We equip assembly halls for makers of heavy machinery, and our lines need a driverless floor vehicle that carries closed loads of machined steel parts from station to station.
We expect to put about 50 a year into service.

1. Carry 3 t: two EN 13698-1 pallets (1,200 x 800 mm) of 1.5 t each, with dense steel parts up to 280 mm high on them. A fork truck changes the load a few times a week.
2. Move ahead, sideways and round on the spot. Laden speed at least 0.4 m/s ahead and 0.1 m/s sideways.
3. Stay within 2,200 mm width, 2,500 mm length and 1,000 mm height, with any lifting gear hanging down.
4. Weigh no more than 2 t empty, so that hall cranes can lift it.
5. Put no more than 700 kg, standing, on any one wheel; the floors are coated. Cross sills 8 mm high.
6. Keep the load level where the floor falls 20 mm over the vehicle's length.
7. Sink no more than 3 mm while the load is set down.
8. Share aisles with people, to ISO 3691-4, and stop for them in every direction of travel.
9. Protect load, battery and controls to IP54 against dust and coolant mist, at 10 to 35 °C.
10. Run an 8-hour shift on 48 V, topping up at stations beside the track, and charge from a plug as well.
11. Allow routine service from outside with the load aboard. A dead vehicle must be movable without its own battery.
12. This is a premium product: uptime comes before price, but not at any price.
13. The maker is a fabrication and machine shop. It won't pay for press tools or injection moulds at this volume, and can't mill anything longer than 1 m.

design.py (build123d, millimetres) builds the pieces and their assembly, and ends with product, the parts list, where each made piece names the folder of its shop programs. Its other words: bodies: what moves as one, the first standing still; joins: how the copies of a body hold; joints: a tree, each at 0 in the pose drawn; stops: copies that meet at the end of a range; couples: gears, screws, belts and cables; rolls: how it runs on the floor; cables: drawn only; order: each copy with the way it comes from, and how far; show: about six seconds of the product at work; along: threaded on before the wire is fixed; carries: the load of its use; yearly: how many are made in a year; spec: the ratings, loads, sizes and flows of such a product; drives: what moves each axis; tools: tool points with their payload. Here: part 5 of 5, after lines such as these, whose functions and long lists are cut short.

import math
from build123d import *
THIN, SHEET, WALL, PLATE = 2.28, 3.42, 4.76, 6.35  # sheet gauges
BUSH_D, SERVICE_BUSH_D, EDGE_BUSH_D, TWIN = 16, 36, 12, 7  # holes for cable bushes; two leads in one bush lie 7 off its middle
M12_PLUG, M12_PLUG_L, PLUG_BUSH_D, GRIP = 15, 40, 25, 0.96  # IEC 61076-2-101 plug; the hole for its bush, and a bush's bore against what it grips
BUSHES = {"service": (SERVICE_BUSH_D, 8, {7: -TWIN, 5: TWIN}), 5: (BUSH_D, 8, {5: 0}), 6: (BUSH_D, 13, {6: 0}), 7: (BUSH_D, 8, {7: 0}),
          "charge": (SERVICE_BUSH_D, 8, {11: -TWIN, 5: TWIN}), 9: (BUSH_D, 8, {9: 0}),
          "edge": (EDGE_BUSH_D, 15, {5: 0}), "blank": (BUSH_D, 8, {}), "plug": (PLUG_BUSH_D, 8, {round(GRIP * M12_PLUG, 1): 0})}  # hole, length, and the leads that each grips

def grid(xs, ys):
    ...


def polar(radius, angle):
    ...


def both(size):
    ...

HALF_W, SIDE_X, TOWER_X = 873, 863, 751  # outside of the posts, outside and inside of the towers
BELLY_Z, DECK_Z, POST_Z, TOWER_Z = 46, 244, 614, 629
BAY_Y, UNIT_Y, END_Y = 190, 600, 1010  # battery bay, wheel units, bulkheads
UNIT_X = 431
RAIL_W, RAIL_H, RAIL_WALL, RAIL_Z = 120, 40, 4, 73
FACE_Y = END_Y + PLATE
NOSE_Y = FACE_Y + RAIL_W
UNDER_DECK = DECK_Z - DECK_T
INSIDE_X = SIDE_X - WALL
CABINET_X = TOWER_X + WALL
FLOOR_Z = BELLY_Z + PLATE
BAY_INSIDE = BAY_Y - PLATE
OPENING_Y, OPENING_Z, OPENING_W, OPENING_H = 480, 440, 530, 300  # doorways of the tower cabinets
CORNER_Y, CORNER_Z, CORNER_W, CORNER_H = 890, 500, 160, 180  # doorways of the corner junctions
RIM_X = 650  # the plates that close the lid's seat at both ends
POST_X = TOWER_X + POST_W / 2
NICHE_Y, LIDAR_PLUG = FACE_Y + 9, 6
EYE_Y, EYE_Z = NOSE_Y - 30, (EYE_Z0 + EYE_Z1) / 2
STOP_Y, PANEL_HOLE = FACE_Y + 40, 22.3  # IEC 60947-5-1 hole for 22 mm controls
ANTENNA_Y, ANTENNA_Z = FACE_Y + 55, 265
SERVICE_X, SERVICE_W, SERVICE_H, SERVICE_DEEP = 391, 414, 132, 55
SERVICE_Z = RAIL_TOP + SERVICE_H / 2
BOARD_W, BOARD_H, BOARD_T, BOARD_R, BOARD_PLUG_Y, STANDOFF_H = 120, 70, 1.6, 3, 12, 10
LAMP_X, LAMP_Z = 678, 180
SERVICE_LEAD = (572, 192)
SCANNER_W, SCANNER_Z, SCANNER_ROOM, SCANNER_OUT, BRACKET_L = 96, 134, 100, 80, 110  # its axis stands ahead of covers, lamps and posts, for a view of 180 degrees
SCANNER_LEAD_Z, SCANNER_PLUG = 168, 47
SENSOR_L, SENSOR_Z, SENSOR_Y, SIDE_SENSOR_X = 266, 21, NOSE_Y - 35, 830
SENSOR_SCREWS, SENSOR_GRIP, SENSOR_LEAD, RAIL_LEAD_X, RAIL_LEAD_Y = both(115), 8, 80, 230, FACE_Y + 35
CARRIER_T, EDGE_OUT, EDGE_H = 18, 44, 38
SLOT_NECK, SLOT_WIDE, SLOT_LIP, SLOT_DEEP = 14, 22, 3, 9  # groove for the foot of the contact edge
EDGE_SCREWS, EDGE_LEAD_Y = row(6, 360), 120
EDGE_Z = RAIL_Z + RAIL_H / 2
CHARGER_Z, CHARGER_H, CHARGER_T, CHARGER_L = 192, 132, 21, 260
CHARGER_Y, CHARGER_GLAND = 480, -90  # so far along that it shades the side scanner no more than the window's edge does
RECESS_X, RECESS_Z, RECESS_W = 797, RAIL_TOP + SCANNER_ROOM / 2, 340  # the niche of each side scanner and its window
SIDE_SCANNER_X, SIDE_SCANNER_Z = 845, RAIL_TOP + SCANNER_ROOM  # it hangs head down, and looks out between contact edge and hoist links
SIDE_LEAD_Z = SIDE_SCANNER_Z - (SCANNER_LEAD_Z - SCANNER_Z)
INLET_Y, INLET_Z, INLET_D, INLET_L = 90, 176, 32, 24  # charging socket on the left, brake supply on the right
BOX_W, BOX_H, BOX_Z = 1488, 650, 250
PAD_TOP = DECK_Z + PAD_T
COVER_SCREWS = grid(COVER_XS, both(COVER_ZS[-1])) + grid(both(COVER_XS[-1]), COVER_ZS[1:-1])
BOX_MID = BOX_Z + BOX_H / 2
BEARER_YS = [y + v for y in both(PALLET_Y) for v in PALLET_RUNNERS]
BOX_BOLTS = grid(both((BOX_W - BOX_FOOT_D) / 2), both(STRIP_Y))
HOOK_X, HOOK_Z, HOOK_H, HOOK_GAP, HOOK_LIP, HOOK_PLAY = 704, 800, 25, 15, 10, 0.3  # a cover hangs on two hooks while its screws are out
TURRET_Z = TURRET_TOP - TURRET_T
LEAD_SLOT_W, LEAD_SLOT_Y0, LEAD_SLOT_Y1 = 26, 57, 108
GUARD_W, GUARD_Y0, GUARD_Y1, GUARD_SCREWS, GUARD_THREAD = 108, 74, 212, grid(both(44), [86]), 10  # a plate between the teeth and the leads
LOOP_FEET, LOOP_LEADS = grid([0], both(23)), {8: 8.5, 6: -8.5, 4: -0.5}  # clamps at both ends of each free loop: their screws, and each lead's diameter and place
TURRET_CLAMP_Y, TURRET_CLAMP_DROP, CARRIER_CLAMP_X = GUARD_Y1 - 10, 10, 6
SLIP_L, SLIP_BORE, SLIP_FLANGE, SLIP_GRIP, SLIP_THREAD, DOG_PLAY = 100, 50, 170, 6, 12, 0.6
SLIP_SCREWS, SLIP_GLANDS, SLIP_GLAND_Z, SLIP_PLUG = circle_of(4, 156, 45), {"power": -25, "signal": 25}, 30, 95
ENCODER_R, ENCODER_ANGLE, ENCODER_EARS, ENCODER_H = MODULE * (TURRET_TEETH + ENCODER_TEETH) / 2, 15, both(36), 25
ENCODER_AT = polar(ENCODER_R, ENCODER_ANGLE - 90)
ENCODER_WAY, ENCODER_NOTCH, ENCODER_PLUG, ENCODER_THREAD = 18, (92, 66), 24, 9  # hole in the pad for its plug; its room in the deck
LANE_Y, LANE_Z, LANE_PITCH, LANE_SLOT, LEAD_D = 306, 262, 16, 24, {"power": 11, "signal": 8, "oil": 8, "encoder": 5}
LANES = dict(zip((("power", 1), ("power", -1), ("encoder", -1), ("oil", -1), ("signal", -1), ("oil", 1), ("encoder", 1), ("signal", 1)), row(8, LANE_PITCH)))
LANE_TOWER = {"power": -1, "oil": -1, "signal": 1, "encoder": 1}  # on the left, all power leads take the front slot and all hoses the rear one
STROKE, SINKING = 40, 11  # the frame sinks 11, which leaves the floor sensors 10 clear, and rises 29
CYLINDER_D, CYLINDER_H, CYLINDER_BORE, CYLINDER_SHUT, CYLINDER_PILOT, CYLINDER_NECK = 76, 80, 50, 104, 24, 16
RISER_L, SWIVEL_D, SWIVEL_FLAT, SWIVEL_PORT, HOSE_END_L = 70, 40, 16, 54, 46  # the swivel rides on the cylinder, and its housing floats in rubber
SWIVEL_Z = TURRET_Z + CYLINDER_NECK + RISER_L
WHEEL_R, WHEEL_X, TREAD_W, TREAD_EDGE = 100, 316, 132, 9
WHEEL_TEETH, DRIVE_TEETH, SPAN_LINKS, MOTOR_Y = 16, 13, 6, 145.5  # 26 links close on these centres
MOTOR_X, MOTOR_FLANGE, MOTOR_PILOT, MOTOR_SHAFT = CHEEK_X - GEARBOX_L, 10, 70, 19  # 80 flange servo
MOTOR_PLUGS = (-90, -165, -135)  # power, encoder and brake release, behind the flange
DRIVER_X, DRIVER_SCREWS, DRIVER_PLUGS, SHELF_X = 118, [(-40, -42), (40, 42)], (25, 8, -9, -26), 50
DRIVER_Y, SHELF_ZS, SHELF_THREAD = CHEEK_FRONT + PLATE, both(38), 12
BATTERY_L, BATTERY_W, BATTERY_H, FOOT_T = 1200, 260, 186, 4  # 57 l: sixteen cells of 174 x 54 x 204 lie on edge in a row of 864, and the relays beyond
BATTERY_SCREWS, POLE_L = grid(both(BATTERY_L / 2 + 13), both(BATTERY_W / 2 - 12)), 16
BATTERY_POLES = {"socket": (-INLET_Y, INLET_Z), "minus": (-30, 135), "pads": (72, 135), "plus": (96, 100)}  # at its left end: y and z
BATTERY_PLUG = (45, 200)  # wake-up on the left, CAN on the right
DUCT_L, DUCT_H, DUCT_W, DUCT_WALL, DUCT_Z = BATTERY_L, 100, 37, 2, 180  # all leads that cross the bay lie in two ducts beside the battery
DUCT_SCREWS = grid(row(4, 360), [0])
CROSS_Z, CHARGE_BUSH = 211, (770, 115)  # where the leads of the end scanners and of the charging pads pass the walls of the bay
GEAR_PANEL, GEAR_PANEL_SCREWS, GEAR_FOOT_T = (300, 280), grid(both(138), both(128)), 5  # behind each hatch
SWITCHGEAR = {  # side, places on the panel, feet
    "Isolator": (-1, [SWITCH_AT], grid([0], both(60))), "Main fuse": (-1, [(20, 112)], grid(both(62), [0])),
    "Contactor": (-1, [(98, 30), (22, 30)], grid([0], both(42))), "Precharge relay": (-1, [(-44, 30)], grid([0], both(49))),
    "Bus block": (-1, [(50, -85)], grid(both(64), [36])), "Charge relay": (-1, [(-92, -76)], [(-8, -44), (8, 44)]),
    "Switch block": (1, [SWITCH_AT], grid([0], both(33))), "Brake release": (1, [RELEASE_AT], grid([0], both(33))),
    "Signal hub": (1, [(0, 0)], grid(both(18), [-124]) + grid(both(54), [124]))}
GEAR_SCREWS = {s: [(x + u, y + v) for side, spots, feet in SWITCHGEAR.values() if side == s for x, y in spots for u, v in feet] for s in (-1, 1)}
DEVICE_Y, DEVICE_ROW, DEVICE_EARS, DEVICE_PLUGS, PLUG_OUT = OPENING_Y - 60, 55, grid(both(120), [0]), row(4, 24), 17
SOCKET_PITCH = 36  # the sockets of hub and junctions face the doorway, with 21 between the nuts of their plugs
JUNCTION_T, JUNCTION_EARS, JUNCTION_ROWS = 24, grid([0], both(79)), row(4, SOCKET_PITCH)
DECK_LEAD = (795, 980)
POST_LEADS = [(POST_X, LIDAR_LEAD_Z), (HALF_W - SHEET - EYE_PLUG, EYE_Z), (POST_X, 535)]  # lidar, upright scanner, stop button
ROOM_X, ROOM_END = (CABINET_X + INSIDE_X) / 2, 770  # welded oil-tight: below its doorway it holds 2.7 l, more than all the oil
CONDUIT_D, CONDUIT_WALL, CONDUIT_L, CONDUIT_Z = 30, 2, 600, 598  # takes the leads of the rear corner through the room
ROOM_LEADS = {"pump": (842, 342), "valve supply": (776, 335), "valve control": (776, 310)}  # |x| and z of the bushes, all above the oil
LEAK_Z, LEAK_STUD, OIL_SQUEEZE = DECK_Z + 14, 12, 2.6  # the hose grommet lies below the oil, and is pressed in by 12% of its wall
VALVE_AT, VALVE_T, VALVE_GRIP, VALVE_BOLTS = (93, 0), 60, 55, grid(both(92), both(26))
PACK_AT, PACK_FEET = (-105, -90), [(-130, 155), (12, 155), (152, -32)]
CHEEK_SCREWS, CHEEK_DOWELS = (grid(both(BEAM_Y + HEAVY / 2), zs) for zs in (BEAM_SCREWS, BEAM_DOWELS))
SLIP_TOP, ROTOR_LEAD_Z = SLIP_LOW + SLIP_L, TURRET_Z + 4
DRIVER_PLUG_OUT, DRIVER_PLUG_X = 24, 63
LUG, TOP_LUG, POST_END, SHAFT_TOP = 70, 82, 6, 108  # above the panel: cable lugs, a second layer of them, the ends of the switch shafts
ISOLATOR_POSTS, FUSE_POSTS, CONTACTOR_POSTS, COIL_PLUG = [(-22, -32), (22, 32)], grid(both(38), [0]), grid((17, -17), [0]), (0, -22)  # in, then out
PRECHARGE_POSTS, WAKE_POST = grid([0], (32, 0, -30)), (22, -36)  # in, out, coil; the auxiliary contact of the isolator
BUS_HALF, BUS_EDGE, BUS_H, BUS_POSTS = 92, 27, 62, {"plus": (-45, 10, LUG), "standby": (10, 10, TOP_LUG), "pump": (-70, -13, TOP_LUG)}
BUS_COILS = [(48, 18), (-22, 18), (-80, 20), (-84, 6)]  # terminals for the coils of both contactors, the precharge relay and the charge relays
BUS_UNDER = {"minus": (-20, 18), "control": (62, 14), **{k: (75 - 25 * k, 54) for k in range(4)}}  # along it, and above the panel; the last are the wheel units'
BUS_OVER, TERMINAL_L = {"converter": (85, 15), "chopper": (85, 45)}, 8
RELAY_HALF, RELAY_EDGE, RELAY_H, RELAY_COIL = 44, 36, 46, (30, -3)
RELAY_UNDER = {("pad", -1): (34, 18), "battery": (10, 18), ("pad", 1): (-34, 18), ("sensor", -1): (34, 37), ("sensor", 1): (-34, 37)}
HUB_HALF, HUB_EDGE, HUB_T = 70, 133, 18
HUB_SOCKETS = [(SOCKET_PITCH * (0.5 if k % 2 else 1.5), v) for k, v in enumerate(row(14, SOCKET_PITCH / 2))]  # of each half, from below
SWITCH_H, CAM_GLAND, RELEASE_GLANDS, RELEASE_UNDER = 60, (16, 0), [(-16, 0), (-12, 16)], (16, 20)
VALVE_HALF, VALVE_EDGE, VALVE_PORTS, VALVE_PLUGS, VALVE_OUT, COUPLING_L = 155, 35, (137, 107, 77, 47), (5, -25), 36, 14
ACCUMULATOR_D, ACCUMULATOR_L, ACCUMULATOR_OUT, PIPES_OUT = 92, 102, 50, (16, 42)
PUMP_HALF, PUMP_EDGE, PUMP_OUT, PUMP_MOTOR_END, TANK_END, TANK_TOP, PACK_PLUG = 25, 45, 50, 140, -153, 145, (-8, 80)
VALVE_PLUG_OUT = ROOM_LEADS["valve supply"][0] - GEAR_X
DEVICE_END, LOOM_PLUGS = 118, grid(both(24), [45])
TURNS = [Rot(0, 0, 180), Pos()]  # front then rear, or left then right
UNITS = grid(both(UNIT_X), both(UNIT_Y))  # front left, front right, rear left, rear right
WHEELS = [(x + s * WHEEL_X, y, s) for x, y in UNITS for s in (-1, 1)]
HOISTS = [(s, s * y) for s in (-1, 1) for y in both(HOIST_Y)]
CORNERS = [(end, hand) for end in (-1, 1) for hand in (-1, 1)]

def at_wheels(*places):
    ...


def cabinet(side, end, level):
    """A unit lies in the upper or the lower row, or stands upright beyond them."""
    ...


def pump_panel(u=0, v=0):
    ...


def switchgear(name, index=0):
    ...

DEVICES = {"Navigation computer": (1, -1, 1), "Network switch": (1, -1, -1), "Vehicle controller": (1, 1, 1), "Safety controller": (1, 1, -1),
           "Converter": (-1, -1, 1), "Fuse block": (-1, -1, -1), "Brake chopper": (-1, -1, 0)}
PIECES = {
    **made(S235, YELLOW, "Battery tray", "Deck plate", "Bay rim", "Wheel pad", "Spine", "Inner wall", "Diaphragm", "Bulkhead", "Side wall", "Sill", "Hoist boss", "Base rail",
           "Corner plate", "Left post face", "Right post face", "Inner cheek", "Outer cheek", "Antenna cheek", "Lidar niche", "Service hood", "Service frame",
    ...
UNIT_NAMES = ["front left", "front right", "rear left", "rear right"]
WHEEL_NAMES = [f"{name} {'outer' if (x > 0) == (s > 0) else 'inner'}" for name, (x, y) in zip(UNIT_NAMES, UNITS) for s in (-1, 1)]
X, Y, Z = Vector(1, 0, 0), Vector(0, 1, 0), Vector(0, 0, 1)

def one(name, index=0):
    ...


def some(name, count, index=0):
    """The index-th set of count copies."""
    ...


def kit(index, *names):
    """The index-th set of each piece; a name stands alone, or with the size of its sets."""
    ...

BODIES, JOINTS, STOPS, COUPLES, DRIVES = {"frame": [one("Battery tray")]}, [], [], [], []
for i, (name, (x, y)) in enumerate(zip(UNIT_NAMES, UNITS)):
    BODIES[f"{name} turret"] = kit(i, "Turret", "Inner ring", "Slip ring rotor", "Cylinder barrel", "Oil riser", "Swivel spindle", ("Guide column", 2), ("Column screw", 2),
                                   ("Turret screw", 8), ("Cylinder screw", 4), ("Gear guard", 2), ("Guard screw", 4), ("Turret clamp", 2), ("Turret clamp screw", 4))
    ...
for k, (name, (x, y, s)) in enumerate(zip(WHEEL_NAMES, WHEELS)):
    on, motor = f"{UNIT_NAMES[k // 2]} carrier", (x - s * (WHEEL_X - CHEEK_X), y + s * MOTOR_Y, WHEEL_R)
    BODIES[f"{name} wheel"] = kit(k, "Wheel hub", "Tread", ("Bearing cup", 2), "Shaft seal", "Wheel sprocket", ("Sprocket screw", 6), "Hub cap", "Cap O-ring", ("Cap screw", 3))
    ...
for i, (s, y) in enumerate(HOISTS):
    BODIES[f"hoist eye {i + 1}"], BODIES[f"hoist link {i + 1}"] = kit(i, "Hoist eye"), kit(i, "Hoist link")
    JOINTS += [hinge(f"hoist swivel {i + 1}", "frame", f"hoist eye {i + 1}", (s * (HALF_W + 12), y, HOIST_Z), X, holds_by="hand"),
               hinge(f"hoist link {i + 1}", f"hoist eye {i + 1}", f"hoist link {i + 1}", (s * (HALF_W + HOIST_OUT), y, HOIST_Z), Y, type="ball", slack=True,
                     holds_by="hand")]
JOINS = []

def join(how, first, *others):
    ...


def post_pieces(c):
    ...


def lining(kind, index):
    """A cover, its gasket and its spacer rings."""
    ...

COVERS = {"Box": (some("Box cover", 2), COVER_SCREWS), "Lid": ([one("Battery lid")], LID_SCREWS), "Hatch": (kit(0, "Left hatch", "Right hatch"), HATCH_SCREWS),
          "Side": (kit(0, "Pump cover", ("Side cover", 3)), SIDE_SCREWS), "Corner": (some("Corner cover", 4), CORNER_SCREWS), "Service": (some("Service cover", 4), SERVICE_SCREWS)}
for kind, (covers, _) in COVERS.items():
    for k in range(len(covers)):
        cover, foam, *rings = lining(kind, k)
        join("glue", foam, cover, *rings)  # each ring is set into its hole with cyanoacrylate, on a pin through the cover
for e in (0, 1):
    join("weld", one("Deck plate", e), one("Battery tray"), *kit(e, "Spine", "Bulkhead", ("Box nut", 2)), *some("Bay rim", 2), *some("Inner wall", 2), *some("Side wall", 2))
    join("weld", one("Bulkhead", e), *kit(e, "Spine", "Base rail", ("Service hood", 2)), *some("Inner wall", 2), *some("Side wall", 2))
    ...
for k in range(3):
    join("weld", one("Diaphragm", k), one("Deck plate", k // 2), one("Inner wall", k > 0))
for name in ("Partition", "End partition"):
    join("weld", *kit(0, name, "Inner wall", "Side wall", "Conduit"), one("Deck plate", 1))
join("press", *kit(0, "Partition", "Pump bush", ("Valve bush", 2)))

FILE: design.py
for k in range(len(BEARER_YS)):
    join("glue", *kit(k, "Cross bearer", "Bearer mat"))
join("weld", one("Box roof"), *some("Roof rib", 3))
join("weld", one("Box floor"), *some("Load rail", 2), *some("Load stop", 4), *some("Box foot", 4), *some("Side rib", 6))
for c, (end, hand) in enumerate(CORNERS):
    face, inner, outer, niche_copy = post_pieces(c)
    join("weld", face, inner, outer, niche_copy, one("Base rail", c // 2))
    join("weld", one("Bulkhead", c // 2), inner, outer)
    join("weld", *kit(c, "Service frame", "Service hood"))
    join("weld", one("Lifting boss", c), one("Roof rib", c // 2 * 2), one("Box side", c % 2))
    join("weld", *kit(c, "Hook rest", "Short flange"))
for i in range(len(UNITS)):
    join("press", one("Lift block", i), *kit(i, ("Guide bush", 4), ("Column wiper", 2), ("Pivot bush", 2)))
    join("press", *kit(i, "Swivel bush", "Slip ring stator", "Swivel housing"))
    join("press", *kit(i, "Gear pin", "Encoder gear", "Encoder shaft"))
    join("glue", *kit(i, "Wheel pad", ("Deck runner", 2)))
for k in range(len(WHEELS)):
    for copy, (y, z) in zip(some("Cheek dowel", 4, k), CHEEK_DOWELS):
        join("press", copy, one("Carrier beam", k if y > 0 else k ^ 1))
    join("press", *kit(k, "Axle", "Carrier cheek"))
    join("press", one("Wheel hub", k), *kit(k, ("Bearing cup", 2), "Shaft seal"))
    join("overmould", *kit(k, "Tread", "Wheel hub"))


# ================================================================ order of assembly
def put(copies, way=None, travel=None, **more):
    return {"put": copies if isinstance(copies, list) else [copies], **({"from": list(way), "travel": travel} if way else {}), **more}


def along(copies, *moves):
    return put(copies, path=[list(move) for move in moves])


def group(name, *steps):
    return {"group": name, "steps": list(steps)}


def pairs(name, count, way, travel):
    """The sets at both ends or both sides, each from its own."""
    return [put(some(name, count, e), way * s, travel) for e, s in enumerate((-1, 1))]


def lined(kind, index, out, *fittings):
    """Builds a cover aside with what it carries; out is the way that it faces."""
    cover, foam, *rings = lining(kind, index)
    return group(f"{kind.lower()} cover {index + 1}", put(cover), *fittings, put(foam, -out, 40), put(rings, -out, 40))


def shut(kind, index, out, *fittings, travel=150):
    return [lined(kind, index, out, *fittings), put(f"@{kind.lower()} cover {index + 1}", out, travel), put(some(f"{kind} screw", len(COVERS[kind][1]), index), out, travel)]


def frame_steps():
    steps = [put(one("Battery tray")), put(some("Deck plate", 2), Z, 50), put(some("Bay rim", 2), Z, 50), put(some("Spine", 2), -Z, 200),
             put(some("Box nut", 4), -Z, 50), *pairs("Side niche", 1, X, 80), put(some("Inner wall", 2), Z, 50), put(kit(0, ("Diaphragm", 3), "Partition", "End partition"), Z, 400),
             put(one("Conduit"), Y, 850), *pairs("Bulkhead", 1, Y, 50), *pairs("Side wall", 1, X, 150),
             *pairs("Sill", 1, X, 50), *pairs("Hoist boss", 2, X, 150), *pairs("Base rail", 1, Y, 50), put(some("Corner plate", 4), -Z, 50)]
    for c, (end, hand) in enumerate(CORNERS):
        face, inner, outer, niche_copy = post_pieces(c)
        steps += [group(f"post {c + 1}", put(face), put(niche_copy, -Y * end, 130), put(inner, -X * end * hand, 30), put(outer, X * end * hand, 30)),
                  put(f"@post {c + 1}", Y * end, 150)]
    return steps + pairs("Service hood", 2, Y, 150) + pairs("Service frame", 2, Y, 50)


def bush_steps():
    steps = []
    for e, s in enumerate((-1, 1)):
        steps += [along(one("Tray bush", e), -Y * s * 30, Z * 500), along(one("Edge bush", e), -X * s * 260, Z * 600),
                  along(one("Charge bush", e), Y * s * 30, -Z * 150), put(one("Niche bush", e), X * s, 120),
                  along(one(("Antenna bush", "Blanking plug")[e]), -Y * s * 60, Z * 150, -Y * s * 250, -X * s * 150)]
    for c, (end, hand) in enumerate(CORNERS):
        out, ahead = X * end * hand, Y * end
        steps += [along(one("Service bush", c), -ahead * 30, -Z * 200), along(kit(c, ("Post bush", 2), "Lidar bush"), -ahead * 320, out * 150),
                  along(one("Deck bush", c), -Z * 30, -out * 200, -Z * 200), along(one("Rail bush", c), Z * 50, out * 40, ahead * 100)]
    return steps + [along(kit(0, "Pump bush", ("Valve bush", 2)), Y * 80, -X * 150)]


def drive_steps(k):
    """Fits gearmotor, wheel and chain to one cheek of a carrier."""
    out = X * WHEELS[k][2]
    ahead = Y * WHEELS[k][2]
    return [
        group(f"axle {k + 1}", put(one("Axle", k)), put(one("Axle plug", k), -out, 30)), put(f"@axle {k + 1}", out, 60), along(one("Axle nut", k), -out * 16, Z * 100),
        group(f"gearmotor {k + 1}", put(kit(k, "Gearbox case", "Gearbox output", "Gearbox input")),
              put(kit(k, "Motor stator", "Motor rotor", "Motor brake", "Motor encoder"), -out, 50), put(some("Motor screw", 4, k), -out, 200)),
        put(f"@gearmotor {k + 1}", -out, 700), put(some("Gearbox washer", 4, k), out, 50), put(some("Gearbox screw", 4, k), out, 50),  # snug only
        along(one("Jack screw", k), -ahead * 40, Z * 100), along(one("Jack nut", k), -ahead * 20, Z * 100),
        put(one("Drive sprocket", k), out, 50), put(one("Key screw", k), -Z, 60),
        group(f"wheel {k + 1}", put(one("Wheel hub", k)), put(one("Tread", k), in_place="poured"),
              put(kit(2 * k, "Bearing cone", "Bearing cup"), -out, 70), put(kit(2 * k + 1, "Bearing cone", "Bearing cup"), out, 70),
              put(one("Shaft seal", k), -out, 30), put(one("Wheel sprocket", k), -out, 20), put(some("Sprocket screw", 6, k), -out, 40)),
        put(f"@wheel {k + 1}", out, 180), put(one("Wheel nut", k), out, 50),
        group(f"cap {k + 1}", put(one("Hub cap", k)), put(one("Cap O-ring", k), -out, 20)),
        put(f"@cap {k + 1}", out, 50), put(some("Cap screw", 3, k), out, 50),
        # The jack screw tensions the chain; then the four gearbox screws are tightened through the holes of the sprocket.
        put(one("Chain", k), in_place="wound"),  # laid on open and closed by its connecting link
        put(one("Driver plate", k), ahead, 30), put(some("Shelf screw", 2, k), ahead, 40), put(one("Servo driver", k), ahead, 30), put(some("Driver screw", 2, k), ahead, 60),
        put(one("Carrier clamp", k), ahead, 60), put(some("Carrier clamp screw", 2, k), ahead, 60),
    ]


def cheek_steps(k):
    out = X * WHEELS[k][2]
    return [put(some("Cheek dowel", 4, k), out, 30), put(one("Carrier cheek", k), out, 30), put(some("Cheek screw", 4, k), out, 50)]


def unit_steps(i):
    end, (left, right) = math.copysign(1, UNITS[i][1]), (2 * i, 2 * i + 1)
    return [
        group(f"turret {i + 1}", put(one("Turret", i)), put(some("Guide column", 2, i), -Z, 30), put(some("Column screw", 2, i), Z, 50),
              put(kit(i, "Cylinder barrel", "Cylinder rod"), -Z, 170), put(some("Cylinder screw", 4, i), Z, 40),
              put(one("Oil riser", i), Z, 30), put(kit(i, "Swivel spindle", "Swivel housing"), Z, 30)),
        put(f"@turret {i + 1}", -Z, 350), put(some("Turret screw", 8, i), -Z, 180),
        put(kit(i, "Slip ring stator", "Slip ring rotor"), Z, 450), put(some("Slip ring screw", 4, i), Z, 400), put(one("Swivel bush", i), Z, 350),
        along(one("Hose end", i), -Y * end * 16, Z * 350),
        group(f"encoder {i + 1}", put(kit(i, "Steering encoder", "Encoder shaft")), put(one("Encoder gear", i), -Z, 30),
              put(one("Gear pin", i), Vector(polar(end, ENCODER_ANGLE)), 60)),
        put(f"@encoder {i + 1}", -Z, 230), put(some("Encoder screw", 2, i), -Z, 220),
        *[put(some(name, count, i), -Z, 200) for name, count in (("Gear guard", 2), ("Guard screw", 4), ("Turret clamp", 2), ("Turret clamp screw", 4))],
        group(f"carrier {i + 1}", put(one("Carrier beam", left)), put(some("Rocker stop", 2, i), Y, 30), put(one("Carrier beam", right), Y, 30),
              *cheek_steps(left), *cheek_steps(right),
              group(f"lift block {i + 1}", put(one("Lift block", i)), put(some("Guide bush", 2, right), -Z, 120), put(some("Guide bush", 2, left), -Z, 60),
                    put(some("Column wiper", 2, i), Z, 20), put(one("Pivot bush", left), -Y, 40), put(one("Pivot bush", right), Y, 40)),
              put(f"@lift block {i + 1}", Z, 120), along(one("Rocker pin", left), -Y * 50, Z * 100), along(one("Rocker pin", right), Y * 50, Z * 100),
              put(some("Pin screw", 2, left), -Y, 150), put(some("Pin screw", 2, right), Y, 150), put(kit(i, "Grease nipple", "Flush nipple"), -Z, 30),
              *drive_steps(left), *drive_steps(right)),
        put(f"@carrier {i + 1}", -Z, 220), put(one("Rod screw", i), -Z, 80),
    ]


def bay_steps():
    """The battery goes in last and comes out first: only its own leads are taken off, and they are dead while the isolator is open."""
    steps = [put(one("Drain cover"), -Z, 50), put(some("Drain screw", 4), -Z, 50)]
    for e, (s, inlet, nut) in enumerate(((-1, "Charging socket", "Socket nut"), (1, "Recovery inlet", "Inlet nut"))):
        steps += [put(kit(e, "Side scanner", "Side scanner head"), X * s, 160), along(some("Side scanner screw", 2, e), Z * 150, X * s * 100),
                  put(one(inlet), X * s, 150), along(one(nut), -X * s * 200, Z * 500),
                  *[along(kit(e, name), -Y * s * 60, Z * 550) for name in ("Cable duct", ("Duct screw", len(DUCT_SCREWS)), "Duct cover")]]
    return steps + [put(one("Battery"), Z, 600), put(some("Battery screw", 4), Z, 600)]


def pump_steps():
    return [along(one("Leak switch"), -Y * 80, Z * 100, -X * 150),
            *[put(kit(0, name), -X, 200) for name in ("Pump panel", ("Pump panel screw", 4), "Power pack", ("Bay screw", len(PACK_FEET)))],
            along(one("Valve block"), -X * 8, Y * 20, -X * 200), put(some("Valve screw", 4), -X, 200)]


def hatch_steps():
    steps = [*pairs("Switch panel", 1, X, 200), *pairs("Switch panel screw", 4, X, 200)]
    steps += [put(some(name, len(spots)), X * side, 200) for name, (side, spots, _) in SWITCHGEAR.items()]
    screws, left = some("Switchgear screw", sum(map(len, GEAR_SCREWS.values()))), len(GEAR_SCREWS[-1])
    steps += [put(screws[:left], -X, 200), put(screws[left:], X, 200), put(some("Lead clamp", 2), Z, 400), put(some("Clamp screw", 4), Z, 400)]
    for e, (s, slots, knobs) in enumerate(((-1, kit(0, "Power grommet", "Hose grommet"), slice(1)), (1, some("Signal grommet", 2), slice(1, 3)))):
        steps += [along(slots, X * s * 30, Z * 100, X * s * 150),
                  *shut("Hatch", e, X * s, put(some("Switch knob", 3)[knobs], X * s, 30), put(some("Switch nut", 3)[knobs], -X * s, 30))]
    return steps


def fitting_steps():
    steps = []
    for e, s in enumerate((-1, 1)):
        steps += [group(f"bumper {e + 1}", put(one("Bumper carrier", e)), put(one("Carrier cap", 2 * e), -Y * s, 30), put(one("Carrier cap", 2 * e + 1), Y * s, 30)),
                  put(f"@bumper {e + 1}", X * s, 80),
                  group(f"scanner {e + 1}", put(one("Scanner bracket", e)), put(one("Scanner bush", e), Y * s, 120), put(kit(e, "End scanner", "End scanner head"), Y * s, 120),
                        put(some("Scanner stud", 2, e), -Z, 40), put(some("Scanner nut", 2, e), -Z, 30)),
                  put(f"@scanner {e + 1}", Y * s, 150), put(some("Bracket screw", 2, e), Y * s, 150),
                  put(kit(e, "Charging pad", ("Charging contact", 2), "Docking sensor"), X * s, 50)]
    for c, (end, hand) in enumerate(CORNERS):
        out, ahead = X * end * hand, Y * end
        steps += [put(kit(c, "Stop collar", "Stop head"), Z, 70), along(one("Stop nut", c), -Z * 80, ahead * 130),
                  along(kit(c, "Upright scanner", "Upright scanner head"), -out * 6.3, ahead * 90), put(some("Upright screw", 2, c), out, 30),
                  put(kit(c, "Lidar bracket", "Lidar body", "Lidar dome"), ahead, 140), put(some("Lidar screw", 2, c), ahead, 140),
                  put(kit(c, "Lamp base", "Lamp lens"), ahead, 160)]
    steps += [put(one("Antenna"), X, 30), put(some("End floor sensor", 2) + some("Side floor sensor", 2), -Z, 50), put(some("Sensor screw", 8), -Z, 80),
              *bay_steps(), *hatch_steps(), *shut("Lid", 0, Z, travel=400), *pump_steps(), *pairs("Corner junction", 2, X, 200), *pairs("Junction screw", 4, X, 200)]
    for k, side in enumerate((-1, 1, 1)):
        steps += [put(one("Panel", k), X * side, 200), put(some("Panel screw", 4, k), X * side, 200)]
    for k, (name, (side, end, level)) in enumerate(DEVICES.items()):
        steps += [put(one(name), X * side, 200), put(some("Device screw", 2, k), X * side, 200)]
    for name, count in (("Charger screw", 4), ("Carrier screw", 6), ("Contact edge", 1)):
        steps += pairs(name, count, X, 80)
    for name, count in (("Standoff", 8), ("IO board", 2), ("Board screw", 8)):
        steps += pairs(name, count, Y, 150)
    for k, s in enumerate((-1, -1, 1, 1)):
        steps += [*shut("Side", k, X * s), *shut("Corner", k, X * s), *shut("Service", k, Y * s)]
    return steps + [put(kit(k, "Hoist stud", "Hoist eye", "Hoist link"), X * s, 60) for k, (s, _) in enumerate(HOISTS)]


def box_steps():
    """The box goes on last. Four bolts just inside its doorways free it again when the battery is renewed."""
    covers = [step for e, s in enumerate((-1, 1)) for step in (lined("Box", e, Y * s, put(some("Cover hook", 2, e), -Y * s, 30)),
                                                               along(f"@box cover {e + 1}", Y * s * 2, Z * (HOOK_LIP + 2), Y * s * 100))]
    bolts = [along(one(name, k), Z * 200, -X * math.copysign(100, x), Y * math.copysign(250, y)) for k, (x, y) in enumerate(BOX_BOLTS) for name in ("Box washer", "Box bolt")]
    return [put(some("Deck runner", 8), Z, 450),
            *[along(some(name, count, e), -X * s * 20, Z * 450) for name, count in (("Guide strip", 2), ("Strip screw", 8)) for e, s in enumerate((-1, 1))],
            group("box", put(one("Box floor")), put(some("Box foot", 4), -Z, 30), put(some("Load rail", 2), Z, 30), put(some("Load stop", 4), Z, 100),
                  put(some("Back stop", 4), Z, 50), put(some("Cross bearer", len(BEARER_YS)), Z, 100),
                  *pairs("Box side", 1, X, 30), put(some("Side rib", 6), Z, 700), put(some("Roof rib", 3), Z, 60), put(some("Lifting boss", 4), Z, 60),
                  put(one("Box roof"), Z, 30), *pairs("Long flange", 2, Y, 30), *pairs("Short flange", 2, Y, 30), *pairs("Hook rest", 2, Y, 30),
                  along(kit(0, ("Rail mat", 4), ("Bearer mat", len(BEARER_YS))), Z * 80, Y * 2200)),
            put("@box", Z, 450), *bolts, *covers, *pairs("Cover screw", len(COVER_SCREWS), Y, 100)]


ORDER = [
    *frame_steps(),
    *bush_steps(),
    put(some("Wheel pad", 4), Z, 400), put(some("Pad screw", 32), -Z, 230),
    *[put(kit(i, "Outer ring", "Inner ring"), -Z, 220) for i in range(len(UNITS))], put(some("Ring screw", 48), -Z, 230),
    *[step for i in range(len(UNITS)) for step in unit_steps(i)],
    *fitting_steps(),
    *box_steps(),
]

# ================================================================ cables and hoses, all
# 48 V drive rail, 300 A: battery, isolator, main fuse, two contactors in series, bus block (50 mm2 single cores). It feeds each slip ring
#   (2 x 6 mm2 on a 50 A fuse, 38 A rated, 60 A for seconds at 200 N m), the pump (20 A, by its relay) and the brake chopper.
#   The precharge relay bridges the second contactor: the first closes, 5 A through 10 ohm fill the drivers, and the second closes once they report 95%.
# 48 V standby rail: from the main fuse, ahead of the contactors, to the bus block. It feeds the converter (14 A); the isolator is its only source.
# 48 V charge, 40 A (2 x 6 mm2): each pad to its own relay in the closed relay box, that to the battery's first charge port, on the battery's side of the isolator.
#   A pad is dead until its docking sensor answers. Opening the isolator stops the converter, so both relays drop, and its auxiliary contact puts the battery to sleep.
#   The charging socket goes straight to the second port. The charger's pilot contacts feed the management board, which closes that port even on a flat battery.
# 24 V, 25 A: converter to fuse block (2 x 4 mm2). Its 6 A channels leave on 1.5 mm2 cores, the first five on leads of their own, four in one loom to the hub:
#   navigation computer 1.5 A; network switch 0.3 A; vehicle controller and relays 0.8 A; safety controller and contactors 0.7 A; valve block 4.6 A (four holding valves
#   and two others at a time, on two pairs of pins); front and rear wheel units (brakes, driver logic, encoders) 2.6 A each; front and rear corners with two scanners 2.6 A each.
# The hub passes 24 V, CAN and both safety channels to slip rings, steering encoders, the four safety scanners and the corner junctions, and joins both controllers
#   to valve block, battery, both cam switches and the bus block's control terminals (coils of the contactors and of the precharge, pump and charge relays).
#   Three 12-pole leads of 1.5 A a pin, loaded with 0.2 A at most, join it to the safety controller: buttons 4, edges 4, reset 1, brake release 2;
#   scanners 8, field selection 4; contactor coils and mirror contacts 4, safe torque off 2, valve enable 2, CAN 2.
# Ethernet: each rear junction to the front one, both of those to the network switch, that to the navigation computer, then vehicle and safety controller.
# Each wheel: slip ring to its servo driver (48 V; 24 V, CAN, safe torque off) and to the brake's release socket; driver to motor and brake, and to the motor's encoder.
#   The leads run out under the gear guard, and flex only between the turret's clamp and the carrier's. The stroke sensor has a short lead to the rotor of the slip ring.
# Each corner junction: stop button, upright scanner, lidar, IO board (lamp, one channel of the end floor sensor), and a side floor sensor or a contact edge;
#   the rear left one has the leak switch too, which stops the pump.
# Stop circuit: the four buttons, both edges and the four scanners go on two channels to the safety controller. A scanner has the drivers ramp down at 1 m/s2
#   and then takes their torque off. A button or an edge also opens both contactors, and the spring brakes fall in (125 N m at the gearbox).
#   Every stop takes both enable channels from the valve block, and all twelve valves shut. The cam switch resets it. No fan is fitted.
#   The safety controller reads wheel speeds and steering angles, picks the scanners' fields, and holds sideways travel to 0.15 m/s: 30 mm to stop, with 0.12 s of response.
#   The side fields reach 250 mm beyond the hoist eyes, which leaves 120 mm after the scanners' 100 mm of tolerance. The edges only back them up.
# Recovery: an outside 24 V (3.7 A) at the inlet in the right niche goes to the brake release, padlocked in service. Turning it opens the stop circuit, and its relay,
#   held in through the third contact of all four buttons, feeds the eight brakes on cores and slip ring tracks of their own. It needs no driver, controller or battery.
# Oil, 160 bar: power pack, two pipes, valve block, a DN4 hose to each swivel, riser, burst valve, cylinder. The load drives the oil back. The valves have hand overrides.
#   Each cylinder has its own accumulator behind a holding valve, open only to travel or level: the frame rides on four sprung points, and stands on locked oil while it is loaded.
#   Before it opens one, the controller brings that accumulator to its cylinder's pressure. It shuts a raise valve before the stroke's end, so no accumulator sees the relief pressure.
POWER, SIGNAL, SENSOR, OIL = "#e06a10 rubber", "#6a3f9a rubber", "black rubber", "#303030 rubber"
CABLES, LEAD_BEND = [], 3.5


def behind(plug, goal, radius):
    """The corner that lets a lead bend toward its goal as soon as it leaves a plug."""
    reach = Vector(goal) - plug.position
    ahead, aside = reach.dot(plug.direction), reach.cross(plug.direction).length - radius
    turn = math.atan2(aside, ahead) + math.asin(radius / math.hypot(ahead, aside))
    return plug.position + plug.direction * (radius * math.tan(turn / 2) + 1)


def lead(diameter, finish, *route, on="frame", place=Pos()):
    """Straight runs from corner to corner, bent at 3.5 diameters. An end may be the axis of a plug. on: one body, or one for each corner."""
    radius, (first, *between, last) = LEAD_BEND * diameter, route
    head = [first.position, behind(first, between[0], radius)] if isinstance(first, Axis) else [first]
    tail = [behind(last, between[-1], radius), last.position] if isinstance(last, Axis) else [last]
    points = [(place * Pos(*p)).position for p in head + between + tail]
    bodies = [on] * len(points) if isinstance(on, str) else on
    ways = [(b - a).normalized() for a, b in zip(points, points[1:])]
    through = [(bodies[0], points[0], ways[0])]
    for body, point, before, after in zip(bodies[1:], points[1:], ways, ways[1:]):
        half = math.radians(before.get_angle(after)) / 2
        back, crown = radius * math.tan(half), radius / math.cos(half) - radius
        middle = [(body, point + (after - before).normalized() * crown, (before + after).normalized())] if back > 1.1 * radius else []
        through += [(body, point - before * back, before), *middle, (body, point + after * back, after)]
    through.append((bodies[-1], points[-1], ways[-1]))
    CABLES.append({"d": diameter, "finish": finish, "through": [[body, [round(v, 2) for v in p], [round(v, 3) for v in way]] for body, p, way in through]})


def moved(point, x=None, y=None, z=None):
    return tuple(old if new is None else new for old, new in zip(point, (x, y, z)))


def under(point, z):
    """The last two corners of a lead that rises from the height z to a point."""
    return moved(point, z=z), point


def terminal(name, u, v, w=LUG, index=0):
    return tuple((switchgear(name, index) * Pos(u, v, w)).position)


def bus_terminal(name):
    u, w = BUS_UNDER[name]
    return terminal("Bus block", u, -BUS_EDGE - TERMINAL_L, w)


def relay_terminal(name):
    u, w = RELAY_UNDER[name]
    return terminal("Charge relay", u, -RELAY_EDGE - TERMINAL_L, w)


def hub_plug(end, number):
    u, v = HUB_SOCKETS[number]
    return Axis(terminal("Signal hub", end * u, v, HUB_T + M12_PLUG_L), X)


def to_hub(number, x, y):
    """A lead rises at x and y to the height of its plug."""
    plug = hub_plug(math.copysign(1, y), number)
    return (x, y, plug.position.Z), plug


def junction_plug(side, end, column, number):
    """Column 1 lies toward the post; the numbers run upward."""
    return Axis((side * (CABINET_X + JUNCTION_T + M12_PLUG_L), end * (CORNER_Y + column * SOCKET_PITCH / 2), CORNER_Z + JUNCTION_ROWS[number]), X * side)


def socket(name, number, outer=False):
    """A socket of a cabinet unit, from below; 4 and 5 are the fuse block's second row."""
    (side, end, _), (v, w) = DEVICES[name], [*grid(DEVICE_PLUGS, [PLUG_OUT]), *LOOM_PLUGS][number]
    return tuple((cabinet(*DEVICES[name]) * Pos(side * end * (DEVICE_END if outer else -DEVICE_END), v, w)).position)


def to_socket(name, number, x, y):
    return moved(socket(name, number), x, y), socket(name, number)


def valve_point(u, v, w):
    return tuple((pump_panel(*VALVE_AT) * Pos(u, v, w)).position)


# Ways: in each duct, lanes along Y and tiers along Z, and where each tier turns up into the towers; lanes under the towers' roofs and on their floors
DUCT_LANES, DUCT_TIERS, DUCT_RISES, DUCT_END = (155, 166, 176), (190, 173, 158, 142), (772, 781, 790, 790), DUCT_L / 2 + 20
ROOF_LANES = {name: (ROOM_X + u, CONDUIT_Z + v) for name, (u, v) in (("link", (-TWIN, 0)), ("trunk", (TWIN, 0)), ("third", (0, -TWIN)))}
FLOOR_LANES, FLOOR_RISE_Y = {-1: (802, 814, 826, 838), 1: (796, 808, 820, 832)}, BAY_Y + 25
SILL_LANE, RECESS_BACK, UNDER_RIM, OVER_GEAR = (845, DECK_Z + 40), RECESS_X - 7, UNDER_DECK - 10, OPENING_Z + GEAR_PANEL[1] / 2 + 2
SHIFT_XS, SWAP_XS = (-580, -700), {("power", 1): -682, ("power", -1): -695, ("oil", -1): -709, ("oil", 1): -719}  # where leads and hoses change ends, left of the lid


def duct(side, end, tier, lane):
    return side * DUCT_RISES[tier], end * DUCT_LANES[lane], DUCT_TIERS[tier]


def roof(side, name, *ys):
    x, z = ROOF_LANES[name]
    return [(side * x, y, z) for y in ys]


def lane_y(end, kind, side):
    return end * (LANE_Y + LANES[kind, side])


LEFT_LANES, RIGHT_LANES = ([lane for lane in LANES if LANE_TOWER[lane[0]] == tower] for tower in (-1, 1))
for x, y in UNITS:
    end, side = (1 if y > 0 else -1), (1 if x > 0 else -1)
    starts = {kind: [(x + end * u, y - end * SLIP_PLUG, PAD_TOP + SLIP_GLAND_Z)] for kind, u in SLIP_GLANDS.items()}
    starts["encoder"] = [(x + end * ENCODER_AT[0], y + end * ENCODER_AT[1], z) for z in (DECK_Z + ENCODER_PLUG, PAD_TOP + 26)]
    starts["oil"] = [(x, y - end * (SWIVEL_FLAT + HOSE_END_L), SWIVEL_Z + SWIVEL_PORT)]
    for kind, finish in (("power", POWER), ("signal", SIGNAL), ("encoder", SENSOR), ("oil", OIL)):
        (x0, _, z0), lane = starts[kind][-1], lane_y(end, kind, side)
        slope = 80 if (kind, end) == ("oil", 1) else 45  # the rear hoses pass over the power leads
        route = [*starts[kind], (x0, lane, z0), (x0 + LANE_TOWER[kind] * slope, lane, LANE_Z)]
        if kind == "power":
            k = LEFT_LANES.index(("power" if end > 0 else "oil", -side))
            slot, swap, inside = lane_y(-1, *LEFT_LANES[k]), SWAP_XS[kind, side], -FLOOR_LANES[-1][k]
            route += [(u, v, LANE_Z) for u, v in zip((swap, swap) if end > 0 else SHIFT_XS, (lane, slot))]
            route += [(inside, slot, LANE_Z), moved(bus_terminal(k), x=inside, z=LANE_Z), bus_terminal(k)]
        elif kind == "oil":
            k = LEFT_LANES.index(("oil" if end > 0 else "power", side))
            slot, swap, low = lane_y(1, *LEFT_LANES[k]), SWAP_XS[kind, side], DECK_Z + 5
            coupling = valve_point(VALVE_PORTS[k], -VALVE_EDGE - COUPLING_L, VALVE_OUT)
            if end < 0:  # under the power leads
                route += [(SHIFT_XS[0] + 50, lane, LANE_Z), (SHIFT_XS[0], lane, low), (swap, lane, low), (swap, 0, low), (swap, slot, LANE_Z)]
            route += [(coupling[0], slot, LANE_Z), coupling]
        else:
            k = RIGHT_LANES.index((kind, side))
            inside = FLOOR_LANES[1][k]
            route += [(inside, lane, LANE_Z), (inside, end * FLOOR_RISE_Y, LANE_Z), *to_hub((6, 7, 8, 11)[k], inside, end * FLOOR_RISE_Y)]
        lead(LEAD_D[kind], finish, *route)

LOOP_Z, LOOP_TURNS = TURRET_Z - SHEET - TURRET_CLAMP_DROP, {8: (-90, 300), 6: (-50, 275), 4: (MOTOR_X + MOTOR_PLUGS[2], 288)}
for k, place in enumerate(at_wheels(Pos())):
    turning, rocking = (f"{UNIT_NAMES[k // 2]} {body}" for body in ("turret", "carrier"))
    plugs = [(DRIVER_X - DRIVER_PLUG_X, DRIVER_Y + DRIVER_PLUG_OUT, WHEEL_R + z) for z in DRIVER_PLUGS]
    sockets = [(MOTOR_X + u, MOTOR_Y + 48, WHEEL_R) for u in MOTOR_PLUGS]
    for (diameter, x), finish, plug in zip(LOOP_LEADS.items(), (POWER, SIGNAL, SENSOR), (*plugs[:2], sockets[2])):  # a free loop takes the stroke
        loop_x, loop_y = LOOP_TURNS[diameter]
        outlet = LEAD_SLOT_Y0 + math.sqrt(((LEAD_SLOT_W - DOG_PLAY) / 2)**2 - x**2)
        held = [(x, outlet, ROTOR_LEAD_Z), (x, GUARD_Y0 + 6, ROTOR_LEAD_Z), (x, LEAD_SLOT_Y1, LOOP_Z), (x, GUARD_Y1 + 8, LOOP_Z)]
        free = [(x, loop_y, LOOP_Z - 20), (loop_x, loop_y, plug[2]), *([moved(plug, x=loop_x)] if plug in plugs else []), plug]
        lead(diameter, finish, *held, *free, on=[turning] * len(held) + [rocking] * len(free), place=place)
    if k % 2:
        lead(3, SENSOR, (0, CYLINDER_D / 2, TURRET_Z - 11), (0, LEAD_SLOT_Y0, TURRET_Z - 11), (0, LEAD_SLOT_Y0, TURRET_Z), on=turning, place=place)
    for diameter, finish, plug, goal in zip((10, 6), (POWER, SENSOR), plugs[2:], sockets):
        lead(diameter, finish, plug, moved(plug, x=goal[0], z=(plug[2] + WHEEL_R) / 2), goal, on=rocking, place=place)

BOARD_LEAD_Y, POST_TURN_Y = FACE_Y + STANDOFF_H + BOARD_T + 5, END_Y - 25

for end, hand in CORNERS:
    turn = TURNS[end > 0]
    mirrored = lambda *points: [(hand * x, y, z) for x, y, z in points]
    (_, lidar_z), (eye_x, _), (_, stop_z) = POST_LEADS
    (hole_x, hole_z), board_x, lidar_y = SERVICE_LEAD, SERVICE_X + BOARD_W / 2 - 4, NICHE_Y + WALL - LIDAR_PLUG - M12_PLUG_L
    to_board = lambda up: [(x, BOARD_LEAD_Y, SERVICE_Z + up * BOARD_PLUG_Y) for x in (board_x + 25, board_x)]
    for number, (diameter, finish, *route) in enumerate((
            (7, SIGNAL, (*DECK_LEAD, DECK_Z + 25), (*DECK_LEAD, hole_z + TWIN), (hole_x, DECK_LEAD[1], hole_z + TWIN), (hole_x, FACE_Y + 40, hole_z + TWIN), *to_board(hand)),
            (6, SENSOR, (POST_X, lidar_y - 16, lidar_z), (POST_X, lidar_y, lidar_z)),
            (6, SENSOR, (eye_x, POST_TURN_Y, EYE_Z), (eye_x, EYE_Y - 33, EYE_Z)),
            (6, SENSOR, (POST_X, POST_TURN_Y, stop_z), (POST_X, STOP_Y, stop_z), (POST_X, STOP_Y, POST_Z - 36)))):
        lead(diameter, finish, junction_plug(hand, 1, 1, number), *mirrored(*route), place=turn)
    lead(5, SENSOR, *mirrored((LAMP_X, FACE_Y - 12, LAMP_Z), (LAMP_X, DECK_LEAD[1], LAMP_Z), (hole_x, DECK_LEAD[1], hole_z - TWIN),
                              (hole_x, FACE_Y + 21, hole_z - TWIN), *to_board(-hand)), place=turn)
    lead(5, SENSOR, *mirrored((SENSOR_LEAD, SENSOR_Y, RAIL_Z + 3), (SENSOR_LEAD, SENSOR_Y, EDGE_Z + 2), (RAIL_LEAD_X, RAIL_LEAD_Y, EDGE_Z - 7), (RAIL_LEAD_X, RAIL_LEAD_Y, SERVICE_Z),
                              (RAIL_LEAD_X + 50, BOARD_LEAD_Y, SERVICE_Z), (SERVICE_X - BOARD_W / 2 + 4, BOARD_LEAD_Y, SERVICE_Z)), place=turn)

# Sensors and scanners of both sides and ends
SIDE_RISE_Y, ROOF_END, RECESS_FOOT, SCANNER_END = 137, ROOM_END + 40, FLOOR_Z + 25, SIDE_SCANNER_X - SCANNER_PLUG - M12_PLUG_L
for s in (-1, 1):
    along_sill = lambda end: [(s * RECESS_BACK, end * SIDE_RISE_Y, SILL_LANE[1]), *[(s * SILL_LANE[0], end * y, SILL_LANE[1]) for y in (BAY_Y + 10, ROOM_END - 15)],
                              junction_plug(s, end, -1, 0)]
    by_conduit = [(-RECESS_BACK, DUCT_LANES[2], RECESS_FOOT), (-RECESS_BACK, DUCT_LANES[2], DECK_Z), *roof(-1, "third", DUCT_LANES[1] - 2, ROOF_END), junction_plug(-1, 1, -1, 1)]
    lead(5, SENSOR, *under((s * SIDE_SENSOR_X, -s * SENSOR_LEAD, BELLY_Z + 3), RECESS_FOOT)[::-1], *([(RECESS_BACK, -SIDE_RISE_Y, RECESS_FOOT), *along_sill(-1)] if s > 0 else by_conduit))
    lead(5, SENSOR, *[(s * x, s * EDGE_LEAD_Y, EDGE_Z) for x in (HALF_W + CARRIER_T - SLOT_LIP - 5, RECESS_BACK + 3)], *along_sill(s))
    lead(6, SENSOR, (0, s * (FACE_Y + SCANNER_OUT - SCANNER_PLUG - M12_PLUG_L), SCANNER_LEAD_Z), (0, s * (END_Y - 80), SCANNER_LEAD_Z), (0, s * (BAY_Y + 80), CROSS_Z),
         *[(x, s * DUCT_LANES[0], CROSS_Z) for x in (0, DUCT_END)], (RIM_X + 50, s * 80, UNDER_RIM), (DUCT_RISES[0], s * 80, UNDER_RIM), *to_hub(0, POST_X, s * 110))
    lead(6, SIGNAL, junction_plug(s, 1, -1, 3), *roof(s, "link", ROOF_END, -ROOF_END), junction_plug(s, -1, -1, 3))
    lead(8, SIGNAL, junction_plug(1, s, -1, 2), *roof(1, "trunk", s * ROOF_END, s * DUCT_LANES[1]), hub_plug(s, 13))
    lead(8, SIGNAL, junction_plug(-1, s, -1, 2), *roof(-1, "trunk", s * ROOF_END, s * (DUCT_LANES[0] - 2)), *under(duct(-1, s, 2, 1), DECK_Z), duct(1, s, 2, 1),
         *to_hub(3 - s, *duct(1, s, 2, 1)[:2]))
lead(6, SENSOR, Axis((SCANNER_END, 0, SIDE_LEAD_Z), -X), (DUCT_RISES[1], -98, CROSS_Z), *to_hub(1, DUCT_RISES[2], -98))
lead(6, SENSOR, (-SCANNER_END, 0, SIDE_LEAD_Z), (-RIM_X - 60, 0, SIDE_LEAD_Z), (-RIM_X - 60, -60, DUCT_TIERS[2]), moved(duct(-1, -1, 2, 0), x=-RIM_X - 60), duct(1, -1, 2, 0),
     *to_hub(3, *duct(1, -1, 2, 0)[:2]))

# Battery, charging and switchgear
POLE_X = -BATTERY_L / 2 - POLE_L
POLES = {name: (POLE_X, *spot) for name, spot in BATTERY_POLES.items()}
ISOLATED, FUSED, PRECHARGE = ([terminal(name, *post) for post in spots] for name, spots in (
    ("Isolator", [*ISOLATOR_POSTS, WAKE_POST]), ("Main fuse", FUSE_POSTS), ("Precharge relay", PRECHARGE_POSTS)))
POSTS = [terminal("Contactor", *post, index=k) for k in (0, 1) for post in CONTACTOR_POSTS]
COILS = [*(terminal("Contactor", *COIL_PLUG, index=k) for k in (0, 1)), PRECHARGE[2], terminal("Charge relay", *RELAY_COIL)]
BELOW_GEAR, INLET_END = OPENING_Z - GEAR_PANEL[1] / 2, RECESS_X + SHEET - INLET_L
lead(12, POWER, POLES["minus"], *under(bus_terminal("minus"), POLES["minus"][2]))
lead(12, POWER, POLES["plus"], *under(moved(POLES["plus"], x=-RECESS_BACK), DECK_Z)[::-1], moved(ISOLATED[0], x=-POST_X - 12, z=BELOW_GEAR), ISOLATED[0])
lead(11, POWER, POLES["pads"], *under(relay_terminal("battery"), POLES["pads"][2]))
lead(11, POWER, POLES["socket"], moved(POLES["socket"], x=-INLET_END))
lead(5, SENSOR, (POLE_X, *BATTERY_PLUG), (-DUCT_RISES[0], 20, BATTERY_PLUG[1]), moved(ISOLATED[2], y=40, z=BELOW_GEAR - 10), *under(ISOLATED[2], BELOW_GEAR + 20))
lead(6, SIGNAL, Axis((-POLE_X, *BATTERY_PLUG), X), *[(x, -116, BATTERY_PLUG[1]) for x in (RIM_X + 50, RECESS_BACK)], *to_hub(2, RECESS_BACK, -124))
for a, b in ((ISOLATED[1], FUSED[0]), (FUSED[1], POSTS[0]), POSTS[1:3], (POSTS[3], terminal("Bus block", *BUS_POSTS["plus"]))):
    lead(12, POWER, a, b)
lead(10, POWER, terminal("Main fuse", *FUSE_POSTS[1], TOP_LUG), terminal("Bus block", *BUS_POSTS["standby"]))
for a, b in zip(POSTS[2:], PRECHARGE):
    lead(4, POWER, a, b)
for coil, post in zip(COILS, BUS_COILS):
    lead(5, SENSOR, coil, terminal("Bus block", *post))
lead(8, SIGNAL, *under(bus_terminal("control"), DUCT_TIERS[1])[::-1], moved(duct(-1, -1, 1, 0), x=-DUCT_END), duct(1, -1, 1, 0), *to_hub(5, *duct(1, -1, 1, 0)[:2]))
for s in (-1, 1):
    for lane, (kind, finish, (diameter, up)) in enumerate(zip(("pad", "sensor"), (POWER, SENSOR), BUSHES["charge"][2].items())):
        (x, z), goal = CHARGE_BUSH, relay_terminal((kind, s))
        route = [(s * u, s * (CHARGER_Y + CHARGER_GLAND), CHARGER_Z + up) for u in (SIDE_X - 10, x)]
        route += [(s * x, s * y, z + up) for y in (BAY_Y + 40, BAY_INSIDE - 2 - LEAD_BEND * diameter)]
        if s > 0:
            route += [moved(duct(1, 1, 3, lane), x=u) for u in (DUCT_END, -DUCT_END)]
        lead(diameter, finish, *route, (max(goal[0], -RECESS_BACK), goal[1] + s * LANE_PITCH * lane, route[-1][2]), goal)

# Cam switch and brake release
for gland, plug in ((terminal("Switch block", *CAM_GLAND, SWITCH_H + POST_END), hub_plug(-1, 9)),
                    *((terminal("Brake release", *spot, SWITCH_H + POST_END), hub_plug(1, 9 + k)) for k, spot in enumerate(RELEASE_GLANDS))):
    lead(6, SENSOR, gland, moved(gland, x=INSIDE_X - 8), moved(plug.position, x=INSIDE_X - 8), plug.position)
lead(7, SENSOR, Axis((INLET_END, INLET_Y, INLET_Z), -X), *under(terminal("Brake release", RELEASE_UNDER[0], -24 - TERMINAL_L, RELEASE_UNDER[1]), DECK_Z))

# Pump room
PUMP_POST, PACK_TOP = terminal("Bus block", *BUS_POSTS["pump"][:2], PACK_PLUG[1]), pump_panel(*PACK_AT) * Pos(0, PUMP_EDGE + COUPLING_L)
VALVE_SUPPLY, VALVE_CONTROL = ([(-x, DUCT_LANES[0], z), *under(valve_point(u, -VALVE_EDGE - M12_PLUG_L, VALVE_PLUG_OUT), z)]
                               for u, (x, z) in zip(VALVE_PLUGS, (ROOM_LEADS["valve supply"], ROOM_LEADS["valve control"])))
lead(9, POWER, PUMP_POST, (pump_panel(*PACK_AT) * Pos(PUMP_MOTOR_END + TERMINAL_L, *PACK_PLUG)).position)
for w in PIPES_OUT:
    coupling = valve_point(-VALVE_HALF - COUPLING_L, 0, w)
    lead(8, "zinc steel", coupling, *under((PACK_TOP * Pos(0, 0, w)).position, coupling[2]))
lead(7, SENSOR, *to_socket("Fuse block", 5, None, -250)[::-1], *[(2 - RECESS_BACK, y, OVER_GEAR + 6) for y in (-250, DUCT_LANES[0])], *VALVE_SUPPLY)
lead(7, SIGNAL, *VALVE_CONTROL[::-1], duct(-1, 1, 1, 0), duct(1, 1, 1, 0), *to_hub(1, *duct(1, 1, 1, 0)[:2]))
lead(5, SENSOR, *[(-ROOM_X, y, LEAK_Z) for y in (ROOM_END + 12, CORNER_Y)], junction_plug(-1, 1, -1, 0))

# Cabinet units
for name, tier, lane, fuse, number in (("Safety controller", 0, 0, 3, 0), ("Vehicle controller", 0, 1, 2, 1), ("Navigation computer", 0, 2, 1, 1), ("Network switch", 1, 2, 0, 0)):
    left, right = (duct(s, -1, tier, lane) for s in (-1, 1))
    x, y, _ = duct(1, DEVICES[name][1], tier, lane)
    over_hub = [(x, v, OVER_GEAR + 8 * lane) for v in both(y)] if y > 0 else []
    lead(6, SENSOR, *to_socket("Fuse block", fuse, *left[:2])[::-1], left, right, *over_hub, *to_socket(name, number, x, y))
HUB_INLET = terminal("Signal hub", 0, -HUB_EDGE - TERMINAL_L, HUB_T / 2)
lead(10, SENSOR, *to_socket("Fuse block", 4, *duct(-1, -1, 3, 2)[:2])[::-1], duct(-1, -1, 3, 2),
     *[moved(HUB_INLET, y=y, z=DUCT_TIERS[3]) for y in (-DUCT_LANES[2], -45)], *under(HUB_INLET, LANE_Z))
for a, b in (("Navigation computer", "Network switch"), ("Vehicle controller", "Safety controller"), ("Converter", "Fuse block")):
    upper, lower, loop = socket(a, 1, outer=True), socket(b, 3, outer=True), DEVICES[a][1] * (DEVICE_Y + DEVICE_END + 35)
    lead(7, SENSOR, upper, moved(upper, y=loop), moved(lower, y=loop), lower)
x, y, _ = duct(1, 1, 0, 2)
lead(6, SIGNAL, *to_socket("Navigation computer", 3, x, -y)[::-1], (x, -y, CONDUIT_Z), (x, y, CONDUIT_Z), *to_socket("Vehicle controller", 2, x, y))
for name, number, plug in (("Vehicle controller", 3, 12), *(("Safety controller", k, k + 2) for k in (1, 2, 3))):
    lead(8, SIGNAL, *to_socket(name, number, None, BAY_Y + 15)[::-1], hub_plug(1, plug))
CONVERTER, CHOPPER = (terminal("Bus block", u, BUS_EDGE + TERMINAL_L, w) for u, w in BUS_OVER.values())
lead(8, POWER, socket("Converter", 0), *under(CONVERTER, socket("Converter", 0)[2]))
OVER_CHOPPER = under(socket("Brake chopper", 3, outer=True), OVER_GEAR + 8)
lead(8, POWER, CHOPPER, moved(OVER_CHOPPER[0], y=CHOPPER[1]), *OVER_CHOPPER)
lead(6, SIGNAL, junction_plug(-1, -1, -1, 1), *roof(-1, "third", -ROOF_END, -DUCT_LANES[1]), *under(duct(-1, -1, 1, 1), OPENING_Z), duct(1, -1, 1, 1),
     *to_socket("Network switch", 1, *duct(1, -1, 1, 1)[:2]))
UPLINK, RADIO = (socket("Network switch", k, outer=True) for k in (2, 0))
lead(6, SIGNAL, junction_plug(1, -1, -1, 1), moved(UPLINK, y=-ROOM_END), UPLINK)
lead(5, SENSOR, RADIO, *under(moved(RADIO, y=RADIO[1] - 30), ANTENNA_Z)[::-1], *[(x, -ANTENNA_Y, ANTENNA_Z) for x in (RADIO[0], HALF_W - 8)])


def pose(steer=0, lift=0):
    return {f"{name} steering": steer for name in UNIT_NAMES} | {f"{name} suspension": lift for name in UNIT_NAMES}


PAYLOAD_KG = 3000
OIL_FLOW = {"of": "oil", "bar": 160, "bore": 4, "in": [UNIT_X, UNIT_Y - SWIVEL_FLAT - HOSE_END_L + 2, SWIVEL_Z + SWIVEL_PORT], "out": [UNIT_X, UNIT_Y, TURRET_Z - 12]}
product = {
    "name": "Flexible assembly line AGV",
    "yearly": 50,
    "pieces": PIECES,
    "bodies": BODIES,
    "joins": JOINS,
    "joints": JOINTS,
    "stops": STOPS,
    "couples": COUPLES,
    "drives": DRIVES,
    "rolls": {"along": [0, -1, 0], "wheels": [[f"{name} wheel", one("Tread", k)] for k, name in enumerate(WHEEL_NAMES)]},
    "tools": [{"on": one("Load rail"), "at": [0, 0, BOX_MID], "payload_kg": PAYLOAD_KG}],
    "carries": [{"on": kit(0, ("Load rail", 2), ("Cross bearer", len(BEARER_YS))), "newtons": round(9.81 * PAYLOAD_KG)}],
    "cables": CABLES,
    "order": ORDER,
    "show": [{"move": {"roll": 900}, "seconds": 2}, {"move": pose(steer=90), "seconds": 1.4}, {"move": pose(), "seconds": 1.2},
             {"move": pose(lift=-SINKING), "seconds": 0.8}, {"move": pose(), "seconds": 0.8}],
    # IP54 holds for box, battery bay, cabinets and service boxes; wheel bays, posts and the vented pump room are open, and the units in them are sealed by themselves
    "spec": {"size": [1996, 2 * NOSE_Y, BOX_Z + BOX_H], "grams": 1720000, "volts": 48, "ip": 54, "run_hours": 8,
             "flows": [OIL_FLOW]},
}
